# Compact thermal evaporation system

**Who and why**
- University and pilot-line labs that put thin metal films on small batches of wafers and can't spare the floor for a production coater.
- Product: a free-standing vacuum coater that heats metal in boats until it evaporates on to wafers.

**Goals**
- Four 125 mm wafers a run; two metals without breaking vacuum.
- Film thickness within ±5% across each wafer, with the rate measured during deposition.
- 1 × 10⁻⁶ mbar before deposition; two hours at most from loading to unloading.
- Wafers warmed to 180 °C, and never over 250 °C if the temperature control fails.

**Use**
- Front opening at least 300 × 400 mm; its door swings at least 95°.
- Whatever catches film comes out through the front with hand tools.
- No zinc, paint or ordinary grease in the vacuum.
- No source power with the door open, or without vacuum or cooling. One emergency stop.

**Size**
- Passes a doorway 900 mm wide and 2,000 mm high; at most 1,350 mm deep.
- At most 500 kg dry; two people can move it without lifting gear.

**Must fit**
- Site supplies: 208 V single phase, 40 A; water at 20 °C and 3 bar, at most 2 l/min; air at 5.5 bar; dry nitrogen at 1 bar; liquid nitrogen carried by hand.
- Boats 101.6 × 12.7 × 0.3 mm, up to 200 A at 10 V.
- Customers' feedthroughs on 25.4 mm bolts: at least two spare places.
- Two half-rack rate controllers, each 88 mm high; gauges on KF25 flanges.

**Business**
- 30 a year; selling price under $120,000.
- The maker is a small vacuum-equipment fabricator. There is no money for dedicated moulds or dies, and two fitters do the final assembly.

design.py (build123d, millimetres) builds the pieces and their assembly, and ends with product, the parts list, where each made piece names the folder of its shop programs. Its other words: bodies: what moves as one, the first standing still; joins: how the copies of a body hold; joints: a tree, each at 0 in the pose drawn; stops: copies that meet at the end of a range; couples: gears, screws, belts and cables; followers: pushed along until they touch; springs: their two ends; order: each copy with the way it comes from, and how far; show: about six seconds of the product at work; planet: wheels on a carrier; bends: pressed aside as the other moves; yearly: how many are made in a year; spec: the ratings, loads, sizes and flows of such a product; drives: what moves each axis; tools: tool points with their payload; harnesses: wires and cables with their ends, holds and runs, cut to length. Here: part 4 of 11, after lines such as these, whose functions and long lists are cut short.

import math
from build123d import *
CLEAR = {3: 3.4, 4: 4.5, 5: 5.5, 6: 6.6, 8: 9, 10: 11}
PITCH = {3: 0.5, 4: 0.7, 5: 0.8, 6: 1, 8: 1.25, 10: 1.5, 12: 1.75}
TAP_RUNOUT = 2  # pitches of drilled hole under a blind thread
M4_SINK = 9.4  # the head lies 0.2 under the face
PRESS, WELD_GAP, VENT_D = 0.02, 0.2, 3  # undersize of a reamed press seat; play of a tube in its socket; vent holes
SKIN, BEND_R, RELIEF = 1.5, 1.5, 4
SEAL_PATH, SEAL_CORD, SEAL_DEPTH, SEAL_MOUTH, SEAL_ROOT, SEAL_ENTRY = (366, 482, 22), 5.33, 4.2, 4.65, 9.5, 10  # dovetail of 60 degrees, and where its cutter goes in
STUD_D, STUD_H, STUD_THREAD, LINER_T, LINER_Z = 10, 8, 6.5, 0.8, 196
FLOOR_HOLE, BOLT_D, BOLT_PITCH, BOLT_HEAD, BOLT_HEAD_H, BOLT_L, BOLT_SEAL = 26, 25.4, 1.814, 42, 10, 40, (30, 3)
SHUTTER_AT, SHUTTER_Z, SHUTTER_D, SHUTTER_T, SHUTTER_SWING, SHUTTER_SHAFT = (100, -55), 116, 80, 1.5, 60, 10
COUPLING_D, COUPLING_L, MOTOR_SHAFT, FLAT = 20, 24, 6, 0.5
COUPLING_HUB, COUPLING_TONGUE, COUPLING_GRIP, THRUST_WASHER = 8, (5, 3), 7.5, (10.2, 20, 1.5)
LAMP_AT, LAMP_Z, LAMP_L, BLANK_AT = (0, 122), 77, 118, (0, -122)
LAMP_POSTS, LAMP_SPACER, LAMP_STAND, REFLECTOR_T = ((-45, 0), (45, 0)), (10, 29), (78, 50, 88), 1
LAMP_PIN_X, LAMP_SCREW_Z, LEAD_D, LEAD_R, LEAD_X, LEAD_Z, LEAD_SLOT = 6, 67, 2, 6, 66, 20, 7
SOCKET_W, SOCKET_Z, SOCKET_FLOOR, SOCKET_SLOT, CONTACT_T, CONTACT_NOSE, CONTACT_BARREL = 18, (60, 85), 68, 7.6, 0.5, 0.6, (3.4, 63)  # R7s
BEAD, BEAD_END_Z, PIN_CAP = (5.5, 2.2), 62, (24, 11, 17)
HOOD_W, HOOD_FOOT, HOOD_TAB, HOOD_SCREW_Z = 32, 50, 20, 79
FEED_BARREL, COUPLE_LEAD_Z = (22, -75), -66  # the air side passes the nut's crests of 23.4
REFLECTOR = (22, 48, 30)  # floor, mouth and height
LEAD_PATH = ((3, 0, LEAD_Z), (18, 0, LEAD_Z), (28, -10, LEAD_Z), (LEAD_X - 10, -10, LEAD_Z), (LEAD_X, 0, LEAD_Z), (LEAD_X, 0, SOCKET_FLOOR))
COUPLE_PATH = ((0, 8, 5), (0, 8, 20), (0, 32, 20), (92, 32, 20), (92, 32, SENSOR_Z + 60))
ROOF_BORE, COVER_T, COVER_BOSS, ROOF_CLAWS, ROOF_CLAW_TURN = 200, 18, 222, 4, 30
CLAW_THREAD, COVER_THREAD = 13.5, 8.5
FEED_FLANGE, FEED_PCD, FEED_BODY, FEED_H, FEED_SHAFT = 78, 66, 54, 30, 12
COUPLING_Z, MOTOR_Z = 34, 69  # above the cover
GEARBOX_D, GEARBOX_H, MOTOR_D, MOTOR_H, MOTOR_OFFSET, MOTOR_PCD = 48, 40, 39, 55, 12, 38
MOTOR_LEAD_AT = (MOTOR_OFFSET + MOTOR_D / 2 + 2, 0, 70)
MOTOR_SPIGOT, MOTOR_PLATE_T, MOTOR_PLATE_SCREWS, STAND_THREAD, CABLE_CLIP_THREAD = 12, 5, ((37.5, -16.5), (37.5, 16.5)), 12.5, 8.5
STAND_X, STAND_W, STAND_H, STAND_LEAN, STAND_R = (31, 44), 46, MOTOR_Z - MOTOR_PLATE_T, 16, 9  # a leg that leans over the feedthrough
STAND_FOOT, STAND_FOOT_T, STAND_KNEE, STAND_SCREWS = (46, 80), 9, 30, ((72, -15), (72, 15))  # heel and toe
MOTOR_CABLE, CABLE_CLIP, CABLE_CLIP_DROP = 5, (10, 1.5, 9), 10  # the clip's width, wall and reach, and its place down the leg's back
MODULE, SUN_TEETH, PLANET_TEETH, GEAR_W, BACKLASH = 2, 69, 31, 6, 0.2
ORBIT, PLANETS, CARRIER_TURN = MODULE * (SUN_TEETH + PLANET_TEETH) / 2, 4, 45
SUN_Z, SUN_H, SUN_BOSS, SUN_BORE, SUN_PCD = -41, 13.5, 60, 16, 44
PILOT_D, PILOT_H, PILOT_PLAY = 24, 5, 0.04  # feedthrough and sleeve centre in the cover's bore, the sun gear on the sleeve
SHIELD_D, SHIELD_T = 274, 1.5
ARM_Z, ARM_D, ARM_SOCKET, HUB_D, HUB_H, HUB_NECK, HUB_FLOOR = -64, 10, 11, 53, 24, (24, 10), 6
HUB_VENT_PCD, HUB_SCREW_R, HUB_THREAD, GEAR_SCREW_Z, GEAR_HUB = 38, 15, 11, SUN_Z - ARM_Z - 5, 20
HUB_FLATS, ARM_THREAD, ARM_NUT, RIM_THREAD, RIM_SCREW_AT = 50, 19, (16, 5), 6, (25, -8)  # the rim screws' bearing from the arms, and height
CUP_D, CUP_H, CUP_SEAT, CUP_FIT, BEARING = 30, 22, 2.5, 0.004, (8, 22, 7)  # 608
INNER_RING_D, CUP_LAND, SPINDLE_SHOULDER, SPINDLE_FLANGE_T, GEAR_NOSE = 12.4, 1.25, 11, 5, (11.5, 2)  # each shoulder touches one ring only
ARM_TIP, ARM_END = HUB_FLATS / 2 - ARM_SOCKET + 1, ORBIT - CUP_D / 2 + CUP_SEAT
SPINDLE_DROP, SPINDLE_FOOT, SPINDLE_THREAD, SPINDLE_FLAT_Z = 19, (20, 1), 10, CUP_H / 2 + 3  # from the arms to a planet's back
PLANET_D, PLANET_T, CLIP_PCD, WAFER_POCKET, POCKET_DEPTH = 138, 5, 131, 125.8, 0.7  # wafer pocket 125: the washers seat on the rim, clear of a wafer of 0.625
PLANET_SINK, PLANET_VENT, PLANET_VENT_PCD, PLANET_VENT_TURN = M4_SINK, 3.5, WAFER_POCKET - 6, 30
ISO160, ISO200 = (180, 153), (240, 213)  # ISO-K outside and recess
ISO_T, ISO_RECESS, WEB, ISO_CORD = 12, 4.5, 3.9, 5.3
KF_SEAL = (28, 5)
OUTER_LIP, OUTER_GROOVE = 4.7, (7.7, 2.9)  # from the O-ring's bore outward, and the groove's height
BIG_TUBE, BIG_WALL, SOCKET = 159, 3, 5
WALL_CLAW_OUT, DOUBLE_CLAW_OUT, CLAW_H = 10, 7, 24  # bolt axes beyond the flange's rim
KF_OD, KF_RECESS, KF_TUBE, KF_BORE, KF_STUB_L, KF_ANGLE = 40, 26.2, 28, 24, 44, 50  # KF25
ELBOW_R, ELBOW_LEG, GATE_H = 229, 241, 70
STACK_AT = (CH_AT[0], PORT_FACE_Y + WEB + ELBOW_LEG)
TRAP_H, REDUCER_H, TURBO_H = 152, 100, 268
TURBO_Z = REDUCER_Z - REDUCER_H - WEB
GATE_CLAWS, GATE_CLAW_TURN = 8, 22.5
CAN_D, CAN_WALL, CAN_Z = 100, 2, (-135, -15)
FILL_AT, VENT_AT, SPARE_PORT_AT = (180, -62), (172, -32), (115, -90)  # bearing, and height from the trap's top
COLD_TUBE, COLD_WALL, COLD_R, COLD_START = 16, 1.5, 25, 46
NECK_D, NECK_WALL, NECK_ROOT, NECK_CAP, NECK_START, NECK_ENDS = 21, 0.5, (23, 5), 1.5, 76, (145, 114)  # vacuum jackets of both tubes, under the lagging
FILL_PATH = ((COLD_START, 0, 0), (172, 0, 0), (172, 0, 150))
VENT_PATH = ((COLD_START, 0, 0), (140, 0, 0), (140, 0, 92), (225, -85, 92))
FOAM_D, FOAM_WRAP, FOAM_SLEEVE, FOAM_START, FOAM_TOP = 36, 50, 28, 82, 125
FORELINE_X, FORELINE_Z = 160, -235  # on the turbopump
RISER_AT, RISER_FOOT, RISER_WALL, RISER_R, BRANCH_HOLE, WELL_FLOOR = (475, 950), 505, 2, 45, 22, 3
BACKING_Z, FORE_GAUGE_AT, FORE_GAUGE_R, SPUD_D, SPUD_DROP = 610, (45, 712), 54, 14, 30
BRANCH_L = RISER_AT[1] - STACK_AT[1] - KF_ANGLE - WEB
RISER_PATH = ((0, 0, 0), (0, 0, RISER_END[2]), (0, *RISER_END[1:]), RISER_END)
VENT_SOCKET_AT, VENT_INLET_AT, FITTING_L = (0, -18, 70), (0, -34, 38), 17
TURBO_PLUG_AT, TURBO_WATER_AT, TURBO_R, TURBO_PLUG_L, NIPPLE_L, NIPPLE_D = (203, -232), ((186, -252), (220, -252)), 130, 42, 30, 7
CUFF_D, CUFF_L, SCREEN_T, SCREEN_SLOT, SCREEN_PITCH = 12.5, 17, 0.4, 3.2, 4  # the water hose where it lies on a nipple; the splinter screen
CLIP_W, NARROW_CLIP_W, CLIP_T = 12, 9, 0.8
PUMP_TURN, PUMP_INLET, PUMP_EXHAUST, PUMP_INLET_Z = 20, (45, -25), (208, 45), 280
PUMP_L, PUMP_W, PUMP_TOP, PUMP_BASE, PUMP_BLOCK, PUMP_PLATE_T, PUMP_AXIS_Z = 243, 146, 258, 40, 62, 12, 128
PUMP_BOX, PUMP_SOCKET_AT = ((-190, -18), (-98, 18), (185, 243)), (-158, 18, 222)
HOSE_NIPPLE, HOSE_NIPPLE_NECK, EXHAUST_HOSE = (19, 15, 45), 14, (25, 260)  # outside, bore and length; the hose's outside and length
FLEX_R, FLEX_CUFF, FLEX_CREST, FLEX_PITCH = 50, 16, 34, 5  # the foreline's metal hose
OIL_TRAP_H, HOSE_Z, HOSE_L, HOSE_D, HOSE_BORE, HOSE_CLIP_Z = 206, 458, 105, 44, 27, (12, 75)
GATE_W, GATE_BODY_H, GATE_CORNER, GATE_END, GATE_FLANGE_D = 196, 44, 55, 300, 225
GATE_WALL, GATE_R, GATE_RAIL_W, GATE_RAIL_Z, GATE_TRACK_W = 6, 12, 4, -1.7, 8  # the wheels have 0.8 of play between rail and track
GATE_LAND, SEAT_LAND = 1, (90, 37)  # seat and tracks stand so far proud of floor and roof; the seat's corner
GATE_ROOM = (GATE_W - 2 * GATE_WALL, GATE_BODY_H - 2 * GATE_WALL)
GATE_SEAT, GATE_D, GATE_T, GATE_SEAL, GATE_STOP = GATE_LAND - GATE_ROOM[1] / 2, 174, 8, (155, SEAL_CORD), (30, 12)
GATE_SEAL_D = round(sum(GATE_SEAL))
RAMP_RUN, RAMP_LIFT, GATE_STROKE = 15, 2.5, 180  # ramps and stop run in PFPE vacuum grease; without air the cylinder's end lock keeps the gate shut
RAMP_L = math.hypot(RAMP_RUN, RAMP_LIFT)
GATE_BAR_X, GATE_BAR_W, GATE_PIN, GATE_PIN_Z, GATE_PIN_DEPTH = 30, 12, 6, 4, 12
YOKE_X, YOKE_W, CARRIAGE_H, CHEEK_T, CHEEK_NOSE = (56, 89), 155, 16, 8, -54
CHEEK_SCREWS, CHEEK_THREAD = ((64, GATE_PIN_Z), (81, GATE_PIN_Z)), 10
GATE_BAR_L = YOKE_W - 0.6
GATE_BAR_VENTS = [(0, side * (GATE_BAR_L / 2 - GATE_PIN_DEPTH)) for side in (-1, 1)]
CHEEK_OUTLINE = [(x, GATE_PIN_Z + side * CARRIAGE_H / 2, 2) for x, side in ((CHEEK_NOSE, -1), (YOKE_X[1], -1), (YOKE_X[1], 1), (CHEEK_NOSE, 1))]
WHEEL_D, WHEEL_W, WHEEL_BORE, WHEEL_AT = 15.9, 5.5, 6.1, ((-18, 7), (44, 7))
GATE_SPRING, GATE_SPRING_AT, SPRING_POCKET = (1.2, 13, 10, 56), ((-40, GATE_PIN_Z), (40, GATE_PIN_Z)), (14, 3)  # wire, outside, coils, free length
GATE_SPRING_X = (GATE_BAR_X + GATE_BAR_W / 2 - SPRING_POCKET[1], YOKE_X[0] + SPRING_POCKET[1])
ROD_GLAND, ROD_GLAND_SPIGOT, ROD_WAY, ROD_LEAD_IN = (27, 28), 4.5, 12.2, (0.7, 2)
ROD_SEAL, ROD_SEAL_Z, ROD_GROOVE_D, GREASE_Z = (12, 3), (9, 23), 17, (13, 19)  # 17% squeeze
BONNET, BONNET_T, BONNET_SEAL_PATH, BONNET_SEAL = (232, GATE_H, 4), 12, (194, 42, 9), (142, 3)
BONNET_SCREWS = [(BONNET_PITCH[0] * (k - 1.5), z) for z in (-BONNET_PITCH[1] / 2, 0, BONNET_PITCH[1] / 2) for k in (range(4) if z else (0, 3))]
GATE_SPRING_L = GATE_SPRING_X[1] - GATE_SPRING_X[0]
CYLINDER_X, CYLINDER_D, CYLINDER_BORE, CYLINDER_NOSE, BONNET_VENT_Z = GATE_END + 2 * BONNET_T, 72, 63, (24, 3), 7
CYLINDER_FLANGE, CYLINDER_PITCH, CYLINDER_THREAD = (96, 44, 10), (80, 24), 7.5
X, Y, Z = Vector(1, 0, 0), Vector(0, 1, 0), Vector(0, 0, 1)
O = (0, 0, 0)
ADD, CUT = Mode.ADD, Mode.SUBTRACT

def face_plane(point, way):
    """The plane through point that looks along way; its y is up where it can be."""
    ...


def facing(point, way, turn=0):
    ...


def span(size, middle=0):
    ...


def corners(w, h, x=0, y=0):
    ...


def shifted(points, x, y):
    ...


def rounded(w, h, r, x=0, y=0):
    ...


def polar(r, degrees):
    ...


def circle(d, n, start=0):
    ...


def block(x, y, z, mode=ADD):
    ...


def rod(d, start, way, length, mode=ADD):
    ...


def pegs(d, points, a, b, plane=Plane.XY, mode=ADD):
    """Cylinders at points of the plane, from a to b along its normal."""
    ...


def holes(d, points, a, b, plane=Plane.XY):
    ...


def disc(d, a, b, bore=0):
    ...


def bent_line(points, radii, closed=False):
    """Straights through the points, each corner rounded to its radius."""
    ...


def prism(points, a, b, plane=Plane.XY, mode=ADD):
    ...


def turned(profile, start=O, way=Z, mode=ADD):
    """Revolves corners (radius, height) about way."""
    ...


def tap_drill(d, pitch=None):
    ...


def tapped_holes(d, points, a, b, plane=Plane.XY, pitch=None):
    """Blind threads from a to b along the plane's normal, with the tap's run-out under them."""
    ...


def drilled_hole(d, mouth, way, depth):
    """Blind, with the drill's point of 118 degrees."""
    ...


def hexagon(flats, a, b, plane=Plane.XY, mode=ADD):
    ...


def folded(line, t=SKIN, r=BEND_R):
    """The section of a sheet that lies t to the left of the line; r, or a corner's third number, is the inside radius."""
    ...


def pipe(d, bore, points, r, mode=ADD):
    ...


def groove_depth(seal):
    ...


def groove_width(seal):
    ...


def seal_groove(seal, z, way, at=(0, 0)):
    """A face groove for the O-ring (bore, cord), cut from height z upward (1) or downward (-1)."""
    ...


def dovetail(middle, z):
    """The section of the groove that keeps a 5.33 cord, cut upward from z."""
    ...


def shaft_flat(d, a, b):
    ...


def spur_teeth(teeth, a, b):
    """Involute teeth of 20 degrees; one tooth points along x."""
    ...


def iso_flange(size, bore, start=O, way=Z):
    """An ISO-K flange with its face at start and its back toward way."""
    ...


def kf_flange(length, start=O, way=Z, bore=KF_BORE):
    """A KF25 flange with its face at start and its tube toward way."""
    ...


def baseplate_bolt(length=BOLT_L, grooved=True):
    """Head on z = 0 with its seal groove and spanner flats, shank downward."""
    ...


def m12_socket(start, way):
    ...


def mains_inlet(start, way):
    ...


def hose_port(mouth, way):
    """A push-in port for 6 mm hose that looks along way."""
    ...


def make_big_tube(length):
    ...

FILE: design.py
def make_power_feedthrough():
    """Two pins with barrel ends, and a sheath that reaches up to the wafers with two thermocouples: one for the controller, one for the cut-out.
    In air the pins end in a screw-locked M12 power socket, and the thermocouples in potted leads."""
    with BuildPart() as p:
        baseplate_bolt()
        pegs(6, [(x, 0) for x in span(2 * LAMP_PIN_X)], 0, LEAD_Z + 4)
        holes(LEAD_D, [(0, LEAD_Z)], *span(BOLT_D), Plane.YZ)
        pipe(3, 0, COUPLE_PATH, 7)
        disc(*FEED_BARREL, -BOLT_L)
        m12_socket((0, 0, FEED_BARREL[1]), -Z)
    return p.part


def make_pin_cap():
    """Covers both barrels; the beads butt against its ends."""
    with BuildPart() as p:
        long, wide, high = PIN_CAP
        prism(rounded(long, wide, 2), BOLT_HEAD_H, BOLT_HEAD_H + high)
        holes(6.3, [(x, 0) for x in span(2 * LAMP_PIN_X)], BOLT_HEAD_H, LEAD_Z + 4.5)
        for side in (-1, 1):
            block((side * LAMP_PIN_X, side * long), span(LEAD_D + 0.4), (BOLT_HEAD_H, LEAD_Z + 1.3), CUT)
    return p.part


def make_nickel_lead():
    """From a pin of the feedthrough round the spacer, under the shield all the way, and up into a socket."""
    with BuildPart() as p:
        pipe(LEAD_D, 0, LEAD_PATH, LEAD_R)
    return p.part


def make_lead_beads():
    """The nesting beads are drawn as one sleeve"""
    with BuildPart() as p:
        pipe(*BEAD, [(PIN_CAP[0] / 2 + 0.2, 0, LEAD_Z), *LEAD_PATH[1:-1], (LEAD_X, 0, BEAD_END_Z)], LEAD_R)
    return p.part


def make_shield_spacer():
    with BuildPart() as p:
        disc(LAMP_SPACER[0], 0, LAMP_SPACER[1], CLEAR[5])
    return p.part


def make_heat_shield():
    """Shades the floor's seals from the lamp; its ends carry the sockets. It slides out to the front, past the leads."""
    with BuildPart() as p:
        (half, wide, top), low = LAMP_STAND, LAMP_SPACER[1]
        end = half + SKIN
        prism(folded([(-end, top), (-end, low), (end, low), (end, top)]), *span(wide), Plane.XZ)
        holes(CLEAR[5], LAMP_POSTS, low, low + SKIN)
        holes(CLEAR[3], [(0, LAMP_SCREW_Z)], -end, end, Plane.YZ)
        for x in span(2 * LEAD_X):
            prism(rounded(LEAD_SLOT, wide + LEAD_SLOT, LEAD_SLOT / 2, x, wide / 2), low, low + SKIN, mode=CUT)
    return p.part


def make_reflector():
    with BuildPart() as p:
        low, (floor, mouth, high) = 2 * LAMP_SPACER[1] + SKIN, REFLECTOR
        prism(folded([(-mouth / 2, low + high), (-floor / 2, low), (floor / 2, low), (mouth / 2, low + high)], REFLECTOR_T), *span(LAMP_L - 10), Plane.YZ)
        holes(CLEAR[5], LAMP_POSTS, low, low + REFLECTOR_T)
    return p.part


def make_lamp_socket():
    """Open at the top, so that the lamp lifts straight out."""
    with BuildPart() as p:
        back, (low, top), r = LAMP_STAND[0], SOCKET_Z, SOCKET_SLOT / 2
        prism(rounded(SOCKET_W, top - low, 2, 0, (low + top) / 2), LAMP_L / 2 - 4, back, Plane.YZ)
        prism([(-r, top), (-r, LAMP_Z - 3.55, r), (r, LAMP_Z - 3.55, r), (r, top)], 0, LAMP_L / 2, Plane.YZ, CUT)  # R7s
        block((LAMP_L / 2 - 1, LEAD_X + 3), span(SOCKET_SLOT), (SOCKET_FLOOR, top), CUT)
        holes(CONTACT_BARREL[0], [(LEAD_X, 0)], low, SOCKET_FLOOR)
        holes(BEAD[0] + 0.3, [(LEAD_X, 0)], low, CONTACT_BARREL[1])
        holes(3, [(0, LAMP_SCREW_Z)], back - 6, back, Plane.YZ)
    return p.part


def make_socket_contact():
    """A leaf whose nose springs into the hollow of the lamp's cap; the lead is crimped in its barrel."""
    with BuildPart() as p:
        face, (barrel, foot) = LAMP_L / 2 + 0.3, CONTACT_BARREL
        prism(folded([(face, LAMP_Z + 3), (face, SOCKET_FLOOR), (LEAD_X + 2.5, SOCKET_FLOOR)], CONTACT_T, 1), *span(6), Plane.XZ)
        turned([(0, 0), (2.1, 0), (0.6, 0.3 + CONTACT_NOSE), (0, 0.3 + CONTACT_NOSE)], (face, 0, LAMP_Z), -X)
        turned([(LEAD_D / 2, foot), (barrel / 2, foot), (barrel / 2, SOCKET_FLOOR), (LEAD_D / 2, SOCKET_FLOOR)], (LEAD_X, 0, 0))
    return p.part


def make_socket_hood():
    """Earthed through the shield; it keeps film, flakes and fingers off a socket."""
    with BuildPart() as p:
        half, _, under = LAMP_STAND
        top, wall, side = under + REFLECTOR_T, half + SKIN + STUD_H + REFLECTOR_T, HOOD_W / 2
        prism(folded([(side, HOOD_FOOT), (side, top), (-side, top), (-side, HOOD_FOOT)], REFLECTOR_T), LAMP_L / 2 - 4.5, half - 0.5, Plane.YZ)
        prism(folded([(wall, LAMP_SCREW_Z), (wall, top), (half - 0.5, top)], REFLECTOR_T), *span(HOOD_TAB), Plane.XZ)
        holes(CLEAR[4], [(0, HOOD_SCREW_Z)], half, wall, Plane.YZ)
    return p.part


def make_lamp():
    with BuildPart() as p:
        hollow = LAMP_L / 2 - CONTACT_NOSE + 0.2  # the contacts press 0.2 into it
        half = [(0, hollow), (0.9, hollow), (1.6, LAMP_L / 2), (3.5, LAMP_L / 2), (3.5, 50), (5, 47)]
        turned(half + [(r, -z) for r, z in half[::-1]], (0, 0, LAMP_Z), X)
    return p.part


# ======== Roof drive and planetary ========
COVER_TOP = WEB + COVER_T
SHIELD_Z = SUN_Z + SUN_H
FEED_FOOT = ARM_Z - HUB_H / 2 + HUB_FLOOR - COVER_TOP
SLEEVE_H = WEB + ISO_RECESS - SHIELD_Z - SHIELD_T
MOTOR_SCREWS = shifted(circle(MOTOR_PCD, 4, 45), MOTOR_OFFSET, 0)
MOTOR_PLATE_OUTLINE = [(MOTOR_OFFSET - STAND_W / 2, y, STAND_W / 2) for y in span(-STAND_W)] + [(STAND_X[1], y) for y in span(STAND_W)]
STAND_INSTEP = STAND_X[1] + (STAND_H - STAND_FOOT_T) * math.tan(math.radians(STAND_LEAN))
STAND_OUTLINE = [(STAND_FOOT[0], 0), (STAND_FOOT[1], 0), (STAND_FOOT[1], STAND_FOOT_T, 2), (STAND_INSTEP, STAND_FOOT_T, STAND_R),
                 (STAND_X[1], STAND_H), (STAND_X[0], STAND_H), (STAND_X[0], STAND_KNEE, STAND_R)]
STAND_BACK = Plane(Pos(STAND_X[1], 0, STAND_H) * Rot(Y=-STAND_LEAN) * facing((0, 0, -CABLE_CLIP_DROP), X, 180))  # the slanted face, at the cable clip


def make_roof_cover():
    with BuildPart() as p:
        iso_flange(ISO200, PILOT_D)  # ISO-K200
        turned([(PILOT_D / 2, ISO_T), (COVER_BOSS / 2, ISO_T), (COVER_BOSS / 2, COVER_T - 1), (COVER_BOSS / 2 - 1, COVER_T), (PILOT_D / 2, COVER_T)])
        seal_groove(BOLT_SEAL, COVER_T, -1)
        tapped_holes(5, circle(FEED_PCD, 4, 45) + list(STAND_SCREWS), COVER_T, COVER_T - COVER_THREAD)
        tapped_holes(5, circle(SUN_PCD, 4), ISO_RECESS, ISO_RECESS + COVER_THREAD)
    return p.part


def make_feedthrough_housing():
    with BuildPart() as p:
        bore = FEED_SHAFT / 2 + 0.03
        turned([(bore, 0), (FEED_FLANGE / 2, 0), (FEED_FLANGE / 2, 10), (FEED_BODY / 2, 10), (FEED_BODY / 2, FEED_H, 2), (bore, FEED_H), (bore, 24.05), (12, 24.05), (12, 6), (bore, 6)])
        disc(PILOT_D - PILOT_PLAY, -PILOT_H, 0, 2 * bore)
        holes(CLEAR[5], circle(FEED_PCD, 4, 45), 0, 10)
    return p.part


def make_feedthrough_shaft():
    with BuildPart() as p:
        r, foot, top = FEED_SHAFT / 2 - 0.01, FEED_FOOT, COUPLING_Z + COUPLING_GRIP
        turned([(0, foot), (r, foot), (r, 6), (11.9, 6), (11.9, 24), (r, 24), (r, COUPLING_Z), (4.99, COUPLING_Z), (4.99, top), (0, top)])
        shaft_flat(SHUTTER_SHAFT, COUPLING_Z + 1, top)
        shaft_flat(FEED_SHAFT, foot + 17, foot + 29)
        holes(5, [(0, 0)], foot, foot + 11)
    return p.part


def make_motor_stand():
    """Its heel clears the feedthrough's flange."""
    with BuildPart() as p:
        prism(STAND_OUTLINE, *span(STAND_W), Plane.XZ)
        holes(CLEAR[5], STAND_SCREWS, 0, STAND_FOOT_T)
        tapped_holes(4, MOTOR_PLATE_SCREWS, STAND_H, STAND_H - STAND_THREAD)
        tapped_holes(4, [(CABLE_CLIP[2], 0)], 0, -CABLE_CLIP_THREAD, STAND_BACK)
    return p.part


def make_motor_plate():
    """Its round nose lies just inside the gearbox's outline."""
    with BuildPart() as p:
        prism(MOTOR_PLATE_OUTLINE, 0, MOTOR_PLATE_T)
        holes(MOTOR_SPIGOT + 0.2, [(0, 0)], 0, MOTOR_PLATE_T)
        holes(CLEAR[4], [*MOTOR_SCREWS, *MOTOR_PLATE_SCREWS], 0, MOTOR_PLATE_T)
        for at in MOTOR_PLATE_SCREWS:  # countersunk for ISO 10642
            turned([(0, 0), (M4_SINK / 2, 0), (0, -M4_SINK / 2)], (*at, MOTOR_PLATE_T), mode=CUT)
    return p.part


def make_cable_clip():
    """Nylon P-clip; the cable lies along y."""
    with BuildPart() as p:
        (wide, wall, reach), r = CABLE_CLIP, MOTOR_CABLE / 2
        pegs(2 * (r + wall), [(0, r + wall)], *span(wide), Plane.XZ)
        block((0, reach + wide / 2), span(wide), (0, 2 * wall))
        holes(MOTOR_CABLE, [(0, r + wall)], *span(wide), Plane.XZ)
        holes(CLEAR[4], [(reach, 0)], 0, 2 * wall)
    return p.part


def make_gearmotor():
    """About its output shaft, which is off the motor's axis."""
    with BuildPart() as p:
        box, can, top = GEARBOX_D / 2, MOTOR_D / 2, GEARBOX_H + MOTOR_H
        turned([(0, 0), (box, 0), (box, GEARBOX_H, 1.5), (can, GEARBOX_H), (can, top - 11), (can + 0.6, top - 11), (can + 0.6, top, 2), (0, top)], (MOTOR_OFFSET, 0, 0))
        rod(8, MOTOR_LEAD_AT, -X, 5)
        disc(MOTOR_SPIGOT, -2.5, 0)
        turned([(0, -3), (3.02, -3), (3.02, 8), (8, 8), (8, 14.05), (0, 14.05)], mode=CUT)
        holes(4, MOTOR_SCREWS, 0, 7)
    return p.part


def make_motor_shaft():
    with BuildPart() as p:
        tip = COUPLING_Z + COUPLING_L - COUPLING_GRIP - MOTOR_Z
        turned([(0, tip), (2.99, tip), (2.99, 8), (7.9, 8), (7.9, 14), (0, 14)])
        shaft_flat(MOTOR_SHAFT, tip, -8)
    return p.part


def make_sun_sleeve():
    with BuildPart() as p:
        disc(SUN_BOSS, 0, SLEEVE_H, SUN_BORE)
        disc(PILOT_D - PILOT_PLAY, -PILOT_H, SLEEVE_H + PILOT_H, SUN_BORE)
        holes(CLEAR[5], circle(SUN_PCD, 4), 0, SLEEVE_H)
    return p.part


def make_roof_shield():
    with BuildPart() as p:
        disc(SHIELD_D, 0, SHIELD_T, PILOT_D + 0.5)
        holes(CLEAR[5], circle(SUN_PCD, 4), 0, SHIELD_T)
    return p.part


def make_sun_gear():
    with BuildPart() as p:
        spur_teeth(SUN_TEETH, 0, GEAR_W)
        disc(SUN_BOSS, GEAR_W, SUN_H)
        holes(PILOT_D, [(0, 0)], 0, SUN_H)
        holes(CLEAR[5], circle(SUN_PCD, 4), 0, SUN_H)
    return p.part


def make_carrier_hub():
    """The arms lie in z = 0."""
    with BuildPart() as p:
        r, end, neck = HUB_D / 2, HUB_H / 2, HUB_H / 2 + HUB_NECK[1]
        turned([(CLEAR[5] / 2, -end), (r - 1, -end), (r, 1 - end), (r, end), (HUB_NECK[0] / 2, end), (HUB_NECK[0] / 2, neck), (FEED_SHAFT / 2, neck), (FEED_SHAFT / 2, HUB_FLOOR - end), (CLEAR[5] / 2, HUB_FLOOR - end)])
        with PolarLocations(HUB_FLATS / 2 + 1, PLANETS):
            Box(2, HUB_H, HUB_H, mode=CUT)
        for x, y in circle(HUB_FLATS, PLANETS):
            rod(ARM_D, (x, y, 0), Vector(-x, -y).normalized(), ARM_SOCKET, CUT)
            rod(tap_drill(ARM_D), (x, y, 0), Vector(-x, -y).normalized(), ARM_SOCKET + TAP_RUNOUT * PITCH[ARM_D], CUT)
        for x, y in circle(HUB_D, PLANETS, RIM_SCREW_AT[0]):
            tapped_holes(3, [(0, 0)], 0, -RIM_THREAD, face_plane((x, y, RIM_SCREW_AT[1]), Vector(x, y).normalized()))
        rod(4, (0, 0, end + HUB_NECK[1] / 2), X, HUB_NECK[0] / 2, CUT)
        holes(VENT_D, circle(HUB_VENT_PCD, PLANETS), -end, 0)  # vent the arms' threads
        tapped_holes(5, [polar(HUB_SCREW_R, 45)], -end, HUB_THREAD - end)
    return p.part


def make_carrier_arm():
    """Screwed into the hub; its jam nut is then tack welded to both."""
    with BuildPart() as p:
        r = ARM_D / 2 - 0.02
        turned([(0, ARM_TIP), (r - 1, ARM_TIP), (r, ARM_TIP + 1), (r, ARM_END), (0, ARM_END)])
    return p.part


def make_bearing_cup():
    """Its seats are bored in the welded carrier, from the hub's bore, which gives the gears their centre distance."""
    with BuildPart() as p:
        seat, end, land = (BEARING[1] - CUP_FIT) / 2, CUP_H / 2, CUP_H / 2 - BEARING[2]  # bearing seat K7
        turned([(seat, -end), (CUP_D / 2, -end), (CUP_D / 2, end), (seat, end), (seat, land), (seat - CUP_LAND, land), (seat - CUP_LAND, -land), (seat, -land)])
        rod(ARM_D, (CUP_SEAT - CUP_D / 2, 0, 0), -X, CUP_SEAT + 1, CUT)
    return p.part


def make_planet_spindle():
    with BuildPart() as p:
        seat, neck, top = BEARING[0] / 2 + 0.002, BEARING[0] / 2 - 0.015, SUN_Z + GEAR_W - ARM_Z  # bearing seat k5
        rim, foot = SPINDLE_FOOT[0] / 2 - 0.05, -SPINDLE_DROP - SPINDLE_FOOT[1]
        back, shoulder = foot + SPINDLE_FLANGE_T, SPINDLE_SHOULDER / 2
        turned([(0, foot), (rim, foot), (rim, back), (shoulder, back), (shoulder, -CUP_H / 2), (seat, -CUP_H / 2), (seat, CUP_H / 2 - 0.5), (neck, CUP_H / 2), (neck, top - 0.5), (neck - 0.5, top), (0, top)])
        shaft_flat(BEARING[0], SPINDLE_FLAT_Z, top)
        tapped_holes(4, [(0, 0)], foot, foot + SPINDLE_THREAD)
    return p.part


def make_planet_gear():
    """Its hub bears on the upper bearing's inner ring."""
    with BuildPart() as p:
        low, teeth = CUP_H / 2, SUN_Z - ARM_Z
        spur_teeth(PLANET_TEETH, teeth, teeth + GEAR_W)
        disc(GEAR_HUB, low + GEAR_NOSE[1], teeth)
        disc(GEAR_NOSE[0], low, low + GEAR_NOSE[1])
        holes(BEARING[0], [(0, 0)], low, teeth + GEAR_W)
        rod(4, (0, 0, GEAR_SCREW_Z), X, GEAR_HUB / 2, CUT)
    return p.part


def make_planet():
    """Its face is z = 0 and looks down."""
    with BuildPart() as p:
        disc(PLANET_D, 0, PLANET_T, CLEAR[4])
        holes(WAFER_POCKET, [(0, 0)], 0, POCKET_DEPTH)  # wafer pocket 125
        holes(SPINDLE_FOOT[0], [(0, 0)], PLANET_T - SPINDLE_FOOT[1], PLANET_T)
        turned([(0, POCKET_DEPTH), (PLANET_SINK / 2, POCKET_DEPTH), (0, POCKET_DEPTH + PLANET_SINK / 2)], mode=CUT)
        holes(3, circle(CLIP_PCD, 3), 0, PLANET_T)
        holes(PLANET_VENT, circle(PLANET_VENT_PCD, 3, PLANET_VENT_TURN), 0, PLANET_T)  # vents behind the wafer
    return p.part


# ======== Pump stack ========
def make_centring_ring(recess):
    """ISO ring about its middle."""
    with BuildPart() as p:
        bore, lip, web = recess - 5, recess / 2 - 0.15, recess / 2 + 1
        turned([(bore / 2, -WEB / 2 - 2), (lip, -WEB / 2 - 2), (lip, -WEB / 2), (web, -WEB / 2), (web, WEB / 2), (lip, WEB / 2), (lip, WEB / 2 + 2), (bore / 2, WEB / 2 + 2)])
    return p.part


def make_screen_ring():
    """Keeps flakes, shards and screws out of the turbopump. Its wire mesh is drawn as slots"""
    with BuildPart() as p:
        r = ISO200[1] / 2 - 4
        disc(2 * r + 4, *span(SCREEN_T))
        for k in range(-int(r / SCREEN_PITCH), int(r / SCREEN_PITCH) + 1):
            y = k * SCREEN_PITCH
            block(span(2 * math.sqrt(r ** 2 - (abs(y) + SCREEN_SLOT / 2) ** 2)), span(SCREEN_SLOT, y), span(SCREEN_T), CUT)
        add(make_centring_ring(ISO200[1]))
    return p.part


def make_outer_ring(size):
    """Snaps round the O-ring, which spreads into its groove as the claws draw the flanges together."""
    with BuildPart() as p:
        bore = size[1] + 2
        disc(size[0] - 2, *span(WEB), bore + 2 * OUTER_LIP)
        holes(bore + 2 * OUTER_GROOVE[0], [(0, 0)], *span(OUTER_GROOVE[1]))
    return p.part


def make_kf_ring():
    with BuildPart() as p:
        disc(26, *span(WEB + 4), KF_BORE)
        disc(KF_SEAL[0], *span(WEB), KF_BORE)
    return p.part


def make_kf_jaw():
    """One of the clamp's two jaws; the hinge lies toward -x."""
    with BuildPart() as p:
        slope, half = math.tan(math.radians(15)), WEB / 2 + 3
        mouth, root = half + 4.5 * slope, half - 2.25 * slope
        disc(54, *span(17))
        prism(rounded(16, 14, 6, -29, 0), *span(12))
        block((24, 38), span(20), span(12))
        turned([(0, -9), (15.5, -9), (15.5, -mouth), (22.25, -root), (22.25, root), (15.5, mouth), (15.5, 9), (0, 9)], mode=CUT)
        split(bisect_by=Plane.XZ, keep=Keep.TOP)
    return p.part


def make_kf_nut_jaw():
    with BuildPart() as p:
        add(make_kf_jaw())
        mirror(about=Plane.XZ, mode=Mode.REPLACE)
        rod(9, (32, 10, 0), Y, 10)
        prism(rounded(26, 11, 4, 32, 24), *span(3))
    return p.part


def make_kf_blank():
    with BuildPart() as p:
        kf_flange(5, bore=0)
    return p.part


def make_wall_claw():
    """About its bolt, on the wall; the flange lies toward -x."""
    with BuildPart() as p:
        rim, back = -WALL_CLAW_OUT, WEB + ISO_T
        prism([(rim - 6.8, back - 2), (rim - 3.4, back - 2), (rim - 3.4, back + 0.5), (rim + 0.5, back + 0.5), (rim + 0.5, 1), (7, 1), (7, 0), (14, 0), (14, CLAW_H), (rim - 6.8, CLAW_H, 2)], *span(22), Plane.XZ)
        holes(10.5, [(0, 0)], 0, CLAW_H)
    return p.part


def make_claw_jaw(hole):
    """Half of a double claw; the joint's middle is z = 0."""
    with BuildPart() as p:
        rim, back = -DOUBLE_CLAW_OUT, WEB / 2 + ISO_T
        prism([(rim - 6.8, back - 2), (rim - 3.4, back - 2), (rim - 3.4, back + 0.5), (rim + 0.3, back + 0.5), (rim + 0.3, 2), (7, 2), (7, 0), (11, 0), (11, CLAW_H), (rim - 6.8, CLAW_H, 2)], *span(20), Plane.XZ)
        holes(hole, [(0, 0)], 0, CLAW_H)
    return p.part


def make_elbow():
    """Butt-weld bend, from the face of its upper flange, which looks along -y."""
    with BuildPart() as p:
        pipe(BIG_TUBE, ISO160[1], [(0, ISO_T - SOCKET, 0), (0, ELBOW_LEG, 0), (0, ELBOW_LEG, ISO_T - SOCKET - ELBOW_LEG)], ELBOW_R)
    return p.part


def radial(at, r=0):
    """x points outward at that bearing and height."""
    return Rot(Z=at[0]) * Pos(r, 0, at[1])


def make_trap_shell():
    """The trap's upper face is z = 0."""
    with BuildPart() as p:
        disc(BIG_TUBE, ISO_T - SOCKET - TRAP_H, SOCKET - ISO_T, BIG_TUBE - 2 * BIG_WALL)
        for (bearing, z), d in ((FILL_AT, NECK_ROOT[0]), (VENT_AT, NECK_ROOT[0]), (SPARE_PORT_AT, KF_TUBE)):
            rod(d + WELD_GAP, (0, 0, z), (*polar(1, bearing), 0), BIG_TUBE, CUT)
    return p.part


def make_cold_can():
    with BuildPart() as p:
        disc(CAN_D, *CAN_Z, CAN_D - 2 * CAN_WALL)
        for bearing, z in (FILL_AT, VENT_AT):
            rod(COLD_TUBE + WELD_GAP, (0, 0, z), (*polar(1, bearing), 0), CAN_D, CUT)
    return p.part


def make_can_lid():
    with BuildPart() as p:
        disc(CAN_D, 0, CAN_WALL)
    return p.part


def make_trap_neck(length):
    """The cold tube runs through it in vacuum and is welded to its far end only, so heat from the shell has to pass the whole thin wall."""
    with BuildPart() as p:
        root, outer, bore, mouth = NECK_ROOT[0] / 2, NECK_D / 2, NECK_D / 2 - NECK_WALL, (COLD_TUBE + WELD_GAP) / 2
        turned([(bore, 0), (root, 0), (root, NECK_ROOT[1]), (outer, NECK_ROOT[1]), (outer, length), (mouth, length), (mouth, length - NECK_CAP), (bore, length - NECK_CAP)])
    return p.part


def make_fill_neck():
    return make_trap_neck(NECK_ENDS[0] - NECK_START)


def make_boil_off_neck():
    return make_trap_neck(NECK_ENDS[1] - NECK_START)


def make_fill_tube():
    with BuildPart() as p:
        pipe(COLD_TUBE, COLD_TUBE - 2 * COLD_WALL, FILL_PATH, COLD_R)
    return p.part


def make_boil_off_tube():
    with BuildPart() as p:
        pipe(COLD_TUBE, COLD_TUBE - 2 * COLD_WALL, VENT_PATH, COLD_R)
    return p.part


def make_fill_lagging():
    """Thickest up to the fill tube's bend; the root of the boil-off tube is wrapped in with it."""
    with BuildPart() as p:
        bend, vent = FILL_PATH[1][0], radial(FILL_AT).inverse() * radial(VENT_AT)
        root = [(vent * Pos(*at)).position for at in ((FOAM_START, 0, 0), VENT_PATH[1], VENT_PATH[2])]
        turned([(0, FOAM_START), (FOAM_WRAP / 2, FOAM_START), (FOAM_WRAP / 2, bend + FOAM_WRAP / 2, FOAM_WRAP / 2 - 2), (0, bend + FOAM_WRAP / 2)], O, X)
        rod(FOAM_D, FILL_PATH[1], Z, FOAM_TOP)
        rod(FOAM_SLEEVE, root[0], (root[1] - root[0]).normalized(), VENT_PATH[1][0] - FOAM_START)
        pipe(COLD_TUBE, 0, FILL_PATH, COLD_R, CUT)
        pipe(COLD_TUBE, 0, [(vent * Pos(*VENT_PATH[0])).position, *root[1:]], COLD_R, CUT)
        rod(NECK_D, O, X, NECK_ENDS[0], CUT)
        rod(NECK_D, vent.position, (root[1] - root[0]).normalized(), NECK_ENDS[1], CUT)
    return p.part


def make_funnel():
    with BuildPart() as p:
        r, spout = COLD_TUBE / 2, COLD_TUBE / 2 - COLD_WALL - 0.1
        turned([(spout - 1, -30), (spout, -30), (spout, 0), (r, 0), (r, 4), (65, 100), (65, 115), (64, 115), (64, 100.3), (spout - 1, 2)])
    return p.part


def make_reducer_tube():
    return make_big_tube(REDUCER_H - 2 * ISO_T + SOCKET + 2)


def make_reducer_flange():
    with BuildPart() as p:
        iso_flange(ISO200, ISO160[1])  # ISO-K200
        holes(BIG_TUBE + WELD_GAP, [(0, 0)], ISO_T - 2, ISO_T)
    return p.part


def blade_row(inner, outer, z, tilt, count=16):
    with Locations(*[Rot(Z=360 * k / count) * Pos((inner + outer) / 2, 0, z) * Rot(X=tilt) for k in range(count)]):
        Box(outer - inner, 16, 1.5)


def make_turbo_case():
    """Its inlet face is z = 0."""
    with BuildPart() as p:
        iso_flange(ISO200, 204, O, -Z)
        turned([(102, -ISO_T), (107, -ISO_T), (107, -32), (122, -50), (122, -195), (129, -200), (129, -212), (102, -212)])
        for k in range(4):
            blade_row(56, 104, -63 - 26 * k, -30)
    return p.part


def make_turbo_base():
    """Motor, bearings, foreline port, socket and water nipples."""
    with BuildPart() as p:
        turned([(0, -TURBO_H), (TURBO_R, -TURBO_H, 4), (TURBO_R, -212), (100, -212), (100, -250), (36, -250), (36, -110), (10.05, -110), (10.05, -150), (18, -150), (18, -200), (10.05, -200), (10.05, -245), (0, -245)])
        kf_flange(36, (FORELINE_X, 0, FORELINE_Z), -X)
        rod(KF_BORE, (FORELINE_X, 0, FORELINE_Z), -X, 70, CUT)
        pegs(12, circle(2 * TURBO_R - 16, 4, 55), -TURBO_H - 12, -TURBO_H)  # feet
        pegs(7, circle(2 * TURBO_R - 16, 12, 55), -TURBO_H - 5, -TURBO_H)  # heads of the case's screws
        socket = [(0, -5), (12, -5), (12, 12), (0, 12)]
        nipple = [(0, -5), (9, -5), (9, 12), (NIPPLE_D / 2, 12), (NIPPLE_D / 2, NIPPLE_L - 2), (NIPPLE_D / 2 - 0.6, NIPPLE_L), (2.3, NIPPLE_L), (2.3, 0), (0, 0)]
        for profile, (bearing, z) in zip((socket, nipple, nipple), (TURBO_PLUG_AT, *TURBO_WATER_AT)):
            turned(profile, (*polar(TURBO_R, bearing), z), (*polar(1, bearing), 0))
    return p.part


def make_turbo_plug():
    with BuildPart() as p:
        turned([(12, 2), (17, 2), (17, 15), (14, 15), (14, 30), (10, 32), (10, TURBO_PLUG_L), (0, TURBO_PLUG_L), (0, 12), (12, 12)])
        block(span(32), span(9), (33, TURBO_PLUG_L - 1))  # cable clamp
    return p.part


def make_turbo_rotor():
    with BuildPart() as p:
        turned([(0, -240), (10, -240), (10, -200), (17.5, -200), (17.5, -150.1), (10, -150.1), (10, -100), (40, -100), (40, -190), (52, -190), (52, -42), (0, -36)])
        for k in range(5):
            blade_row(50, 100, -50 - 26 * k, 40 - 5 * k)
    return p.part

def make_kf_head(d, length):
    """A gauge or switch on a KF25 flange."""
    with BuildPart() as p:
        kf_flange(24)
        turned([(0, 24), (d / 2, 24), (d / 2, length, 3), (0, length)])
        m12_socket((0, 0, length), Z)
    return p.part


def make_vent_valve():
    with BuildPart() as p:
        kf_flange(24)
        block(span(32), span(32), (24, 52))
        prism(rounded(30, 36, 4), 52, 88)
        hose_port(VENT_INLET_AT, -Y)
        m12_socket(VENT_SOCKET_AT, -Y)
        rod(16, (0, 0, 38), -X, 36)  # relief valve
    return p.part


def make_riser():
    with BuildPart() as p:
        pipe(KF_TUBE, KF_TUBE - 2 * RISER_WALL, RISER_PATH, RISER_R)
        rod(BRANCH_HOLE, (0, 0, BACKING_Z - RISER_FOOT), -Y, KF_TUBE, CUT)
        rod(SPUD_D + WELD_GAP, (0, 0, FORE_GAUGE_AT[1] - SPUD_DROP - RISER_FOOT), (*polar(1, FORE_GAUGE_AT[0]), 0), KF_TUBE, CUT)
    return p.part


def make_riser_branch():
    with BuildPart() as p:
        kf_flange(BRANCH_L - 5)  # KF25
        holes(KF_TUBE + 0.1, [(0, BRANCH_L)], *span(KF_OD), Plane.XZ)
    return p.part


def make_gauge_spud():
    with BuildPart() as p:
        disc(SPUD_D, 10, FORE_GAUGE_R - 10, SPUD_D - 2 * RISER_WALL)
    return p.part


def make_gauge_well():
    with BuildPart() as p:
        kf_flange(KF_STUB_L, O, -Z)  # KF25
        disc(KF_TUBE, -KF_STUB_L, WELL_FLOOR - KF_STUB_L)
        rod(SPUD_D + WELD_GAP, (0, 0, -SPUD_DROP), -X, KF_TUBE, CUT)
    return p.part


def make_bellows_hose():
    """From the turbopump's foreline up to the backing valve. Its folds are drawn on the outside only"""
    with BuildPart() as p:
        x, z = RISER_AT[0] - STACK_AT[0] - FORELINE_X - WEB, BACKING_Z - KF_ANGLE - WEB - TURBO_Z - FORELINE_Z
        way = [(FLEX_CUFF, 0, 0), (x, 0, 0), (x, 0, z - FLEX_CUFF)]
        path, root, half = bent_line(way, (0, FLEX_R, 0)), KF_BORE / 2 + 0.5, FLEX_PITCH / 4
        pipe(KF_TUBE - 1, KF_BORE, way, FLEX_R)
        folds = round(path.length / FLEX_PITCH)
        for at in ((k + 0.5) / folds for k in range(folds)):
            turned([(root, -half), (FLEX_CREST / 2, -half, 1), (FLEX_CREST / 2, half, 1), (root, half)], path.position_at(at), path.tangent_at(at))
        kf_flange(FLEX_CUFF + 1, O, X)
        kf_flange(FLEX_CUFF + 1, (x, 0, z), -Z)
    return p.part


def make_oil_trap():
    with BuildPart() as p:
        kf_flange(52)
        r, bore = KF_TUBE / 2, KF_BORE / 2
        turned([(bore, 52), (48, 52, 1), (48, 168, 1), (r, 168), (r, OIL_TRAP_H), (bore, OIL_TRAP_H), (bore, 166), (46, 166), (46, 54), (bore, 54)])
    return p.part


def make_hose_clip(d, wide=CLIP_W):
    """Band, worm housing and the worm's slotted hexagon head."""
    with BuildPart() as p:
        worm = face_plane((d / 2 + 0.4 * wide, 0, wide / 2), Y)
        disc(d + 2 * CLIP_T, 0, wide, d)
        pegs(0.75 * wide, [(0, 0)], 1 - wide, wide - 5, worm)
        hexagon(round(0.6 * wide), wide - 5, wide - 1, worm)
        prism(corners(1, 0.8 * wide), wide - 2.5, wide - 1, worm, CUT)
    return p.part


def make_vane_pump():
    """Oil case and top plate, from the floor under the motor's flange."""
    with BuildPart() as p:
        prism(rounded(PUMP_L - PUMP_BLOCK, PUMP_W, 8, (PUMP_L + PUMP_BLOCK) / 2), PUMP_BASE, PUMP_TOP)
        with Locations(*[((PUMP_L + PUMP_BLOCK) / 2, 0, z) for z in range(PUMP_BASE + 12, PUMP_TOP - 6, 11)]):
            Box(PUMP_L - PUMP_BLOCK, PUMP_W + 12, 4)
        prism(rounded(PUMP_BLOCK + 10, PUMP_W, 3, PUMP_BLOCK / 2 + 5), PUMP_TOP - PUMP_PLATE_T, PUMP_TOP)
        holes(11, [*corners(42, 122, PUMP_BLOCK / 2), (12, -15)], PUMP_TOP - 4, PUMP_TOP)
        for at in (PUMP_INLET, PUMP_EXHAUST):
            kf_flange(PUMP_INLET_Z - PUMP_TOP, (*at, PUMP_INLET_Z), -Z)
        holes(KF_BORE, [PUMP_INLET, PUMP_EXHAUST], PUMP_TOP - 8, PUMP_TOP)
        prism(rounded(26, 90, 12, 0, 150), PUMP_L, PUMP_L + 3, Plane.YZ)  # oil sight glass
        rod(18, (PUMP_L, 0, PUMP_BASE + 18), X, 8)  # drain plug
    return p.part


def make_pump_motor():
    """With the pump's block and base, the terminal box and the fan's cowl."""
    with BuildPart() as p:
        block((0, PUMP_BLOCK), span(PUMP_W), (PUMP_BASE, PUMP_TOP - PUMP_PLATE_T))
        for side in (-1, 1):
            block(span(18, PUMP_BLOCK / 2), (side * PUMP_W / 2, side * (PUMP_W / 2 - 8)), (90, 220), CUT)
        block((-130, 220), span(140), (14, PUMP_BASE))
        pegs(30, corners(300, 104, 45, 0), 0, 14)
        turned([(0, 0), (70, 0), (70, 30), (64, 36), (64, 215), (76, 215), (76, 285, 18), (0, 285)], (0, 0, PUMP_AXIS_Z), -X)
        with Locations(*[Pos(-125, 0, PUMP_AXIS_Z) * Rot(X=15 * k) for k in range(12)]):
            Box(170, PUMP_W, 3)
        with Locations(face_plane((-285, 0, PUMP_AXIS_Z), -X)), GridLocations(11, 11, 7, 7):
            Box(8, 8, 6, mode=CUT)
        (back, front), (far, near), (low, high) = PUMP_BOX
        middle = ((back + front) / 2, (far + near) / 2)
        prism(rounded(front - back, near - far, 8, *middle), low, high)
        holes(8, corners(front - back - 18, near - far - 18, *middle), high - 3, high)
        mains_inlet(PUMP_SOCKET_AT, Y)
        prism(rounded(30, 22, 3), 0, 6, face_plane((front - 28, near, PUMP_SOCKET_AT[2]), Y))  # switch
    return p.part


def make_hose_nipple():
    with BuildPart() as p:
        (outside, bore, length), neck = HOSE_NIPPLE, HOSE_NIPPLE_NECK
        kf_flange(neck, bore=bore)  # KF25
        turned([(bore / 2, neck), (outside / 2, neck), (outside / 2, length - 4), (outside / 2 - 1, length), (bore / 2, length)])
    return p.part


def make_pump_knob():
    with BuildPart() as p:
        turned([(0, 0), (12, 0), (12, 6), (19, 6), (19, 24, 2), (0, 24)])
    return p.part


# ======== Gate valve: the carriage rolls the gate to its stop, then its ramps press the gate down on the seat ========
GATE_CLAWS_AT = circle(ISO160[0] + 2 * WALL_CLAW_OUT, GATE_CLAWS, GATE_CLAW_TURN)


def gate_outline(wall, ledge=0, end=GATE_END):
    """The body's plan, so far inside its rim; ledge takes more off the two long sides."""
    nose, corner, r = GATE_W / 2 - wall, GATE_CORNER - wall * math.tan(math.pi / 8), GATE_R + GATE_WALL - wall
    half = [(end, nose - ledge, 0), (-corner - ledge, nose - ledge, r), (-nose, corner, r)]
    return half + [(x, -y, r) for x, y, r in half[::-1]]


def floor_relief(end=GATE_END):
    side, (x, y) = GATE_ROOM[0] / 2 - GATE_RAIL_W, SEAT_LAND
    half = [(end, side, 0), (x + y - side, side, 5.5), (x, y, GATE_R)]
    return half + [(x, -y, r) for x, y, r in half[::-1]]


def make_gate_casing():
    """The body's lower half, milled with its walls and rails; the seat is faced in the finished weldment, to its distance from the tracks."""
    with BuildPart() as p:
        prism(gate_outline(0), -GATE_BODY_H / 2, 0)
        prism(gate_outline(GATE_WALL), GATE_RAIL_Z, 0, mode=CUT)
        prism(gate_outline(GATE_WALL, GATE_RAIL_W), GATE_SEAT, GATE_RAIL_Z, mode=CUT)
        prism(floor_relief(), GATE_SEAT - GATE_LAND, GATE_SEAT, mode=CUT)
        holes(ISO160[1], [(0, 0)], -GATE_BODY_H / 2, 0)
    return p.part


def make_gate_roof():
    """The upper half, with the tracks that the wheels press on. One seam through the walls, in the body's middle plane, joins the halves."""
    with BuildPart() as p:
        prism(gate_outline(0), 0, GATE_BODY_H / 2)
        prism(gate_outline(GATE_WALL), 0, -GATE_SEAT, mode=CUT)
        prism(gate_outline(GATE_WALL, GATE_TRACK_W), -GATE_SEAT, GATE_LAND - GATE_SEAT, mode=CUT)
        holes(ISO160[1], [(0, 0)], 0, GATE_BODY_H / 2)
    return p.part


def make_gate_stop():
    with BuildPart() as p:
        block(span((GATE_ROOM[0] - GATE_D) / 2), span(GATE_STOP[0]), span(GATE_STOP[1]))
    return p.part


def make_gate_flange():
    with BuildPart() as p:
        thick = (GATE_H - GATE_BODY_H) / 2
        disc(GATE_FLANGE_D, 0, thick, ISO160[1])  # ISO-F160, tapped
        holes(10, GATE_CLAWS_AT, 0, thick)
    return p.part


def make_bonnet_flange():
    with BuildPart() as p:
        prism(rounded(*BONNET), 0, BONNET_T)
        prism(rounded(*GATE_ROOM, 0.3), 0, BONNET_T, mode=CUT)
        holes(6, BONNET_SCREWS, 0, BONNET_T)
    return p.part


def make_gate_bonnet():
    """Its inner face is z = 0. Gland and cylinder centre in one bore; the vent between them keeps the cylinder's air off the vacuum seals."""
    with BuildPart() as p:
        (w, h, r), wide, deep = BONNET_SEAL_PATH, groove_width(BONNET_SEAL), groove_depth(BONNET_SEAL)
        prism(rounded(*BONNET), 0, BONNET_T)
        prism(rounded(w + wide, h + wide, r + wide / 2), 0, deep, mode=CUT)
        prism(rounded(w - wide, h - wide, r - wide / 2), 0, deep)
        holes(CLEAR[6], BONNET_SCREWS, 0, BONNET_T)
        holes(CYLINDER_NOSE[0], [(0, 0)], 0, BONNET_T)
        tapped_holes(5, corners(*CYLINDER_PITCH), BONNET_T, BONNET_T - CYLINDER_THREAD)
        rod(VENT_D, (0, 0, BONNET_VENT_Z), -Y, BONNET[1] / 2, CUT)
    return p.part


def make_rod_gland():
    """Seals the polished piston rod with two O-rings and a store of PFPE vacuum grease between them. Its shoulder is z = 0."""
    with BuildPart() as p:
        (d, end), spigot, way, (flare, lead) = ROD_GLAND, CYLINDER_NOSE[0] / 2 - 0.015, ROD_WAY / 2, ROD_LEAD_IN
        turned([(way + flare, -ROD_GLAND_SPIGOT), (spigot, -ROD_GLAND_SPIGOT), (spigot, 0), (d / 2, 0), (d / 2, end), (way, end), (way, lead - ROD_GLAND_SPIGOT)])
        for levels in (*[span(groove_width(ROD_SEAL), z) for z in ROD_SEAL_Z], GREASE_Z):
            holes(ROD_GROOVE_D, [(0, 0)], *levels)
    return p.part


def make_gate():
    with BuildPart() as p:
        disc(GATE_D, GATE_SEAT, GATE_SEAT + GATE_T)
        turned(dovetail(GATE_SEAL_D / 2, GATE_SEAT), mode=CUT)
        holes(SEAL_ENTRY, [(GATE_SEAL_D / 2, 0)], GATE_SEAT, GATE_SEAT + SEAL_DEPTH)
    return p.part


def make_gate_bar():
    """Welded across the gate's back; its pins ride in the cheeks' ramps."""
    with BuildPart() as p:
        end, top = GATE_BAR_L / 2, GATE_PIN_Z + CARRIAGE_H / 2
        block(span(GATE_BAR_W), span(GATE_BAR_L), (GATE_SEAT + GATE_T, top))
        for side in (-1, 1):
            drilled_hole(GATE_PIN - PRESS, (0, side * end, GATE_PIN_Z), Y * -side, GATE_PIN_DEPTH + 1)
        holes(VENT_D, GATE_BAR_VENTS, GATE_PIN_Z, top)
        holes(SPRING_POCKET[0], GATE_SPRING_AT, GATE_BAR_W / 2 - SPRING_POCKET[1], GATE_BAR_W / 2, Plane.YZ)
    return p.part


def ramp(x):
    """The corners of the slot in which the pin at x rises as the carriage draws back."""
    slope, wide = math.degrees(math.atan2(RAMP_LIFT, RAMP_RUN)), GATE_PIN + 0.1
    frame = Pos(x - RAMP_RUN / 2, GATE_PIN_Z + RAMP_LIFT / 2) * Rot(Z=-slope)
    return [(*tuple((frame * Pos(u, v)).position)[:2], wide / 2) for u, v in corners(RAMP_L + wide, wide)]


def make_carriage_cheek():
    """Flat; x and y are the valve's x and z."""
    with BuildPart() as p:
        prism(CHEEK_OUTLINE, *span(CHEEK_T))
        for x in span(2 * GATE_BAR_X):
            prism(ramp(x), *span(CHEEK_T), mode=CUT)
        holes(GATE_PIN - PRESS, WHEEL_AT, *span(CHEEK_T))
        holes(CLEAR[4], CHEEK_SCREWS, *span(CHEEK_T))
    return p.part


def make_carriage_yoke():
    with BuildPart() as p:
        block(YOKE_X, span(YOKE_W), span(CARRIAGE_H, GATE_PIN_Z))
        holes(CLEAR[5], [(0, 0)], *YOKE_X, Plane.YZ)
        holes(SPRING_POCKET[0], GATE_SPRING_AT, YOKE_X[0], GATE_SPRING_X[1], Plane.YZ)
        for side in (-1, 1):
            tapped_holes(4, CHEEK_SCREWS, side * YOKE_W / 2, side * (YOKE_W / 2 - CHEEK_THREAD), Plane.XZ)
    return p.part


def make_carriage_wheel():
    with BuildPart() as p:
        disc(WHEEL_D, *span(WHEEL_W), WHEEL_BORE)
    return p.part


def make_coil_spring(spring, length):
    """Drawn as the room that its coils fill"""
    with BuildPart() as p:
        disc(spring[1], 0, length, spring[1] - 2 * spring[0])
    return p.part


def make_gate_spring():
    return make_coil_spring(GATE_SPRING, GATE_SPRING_L)
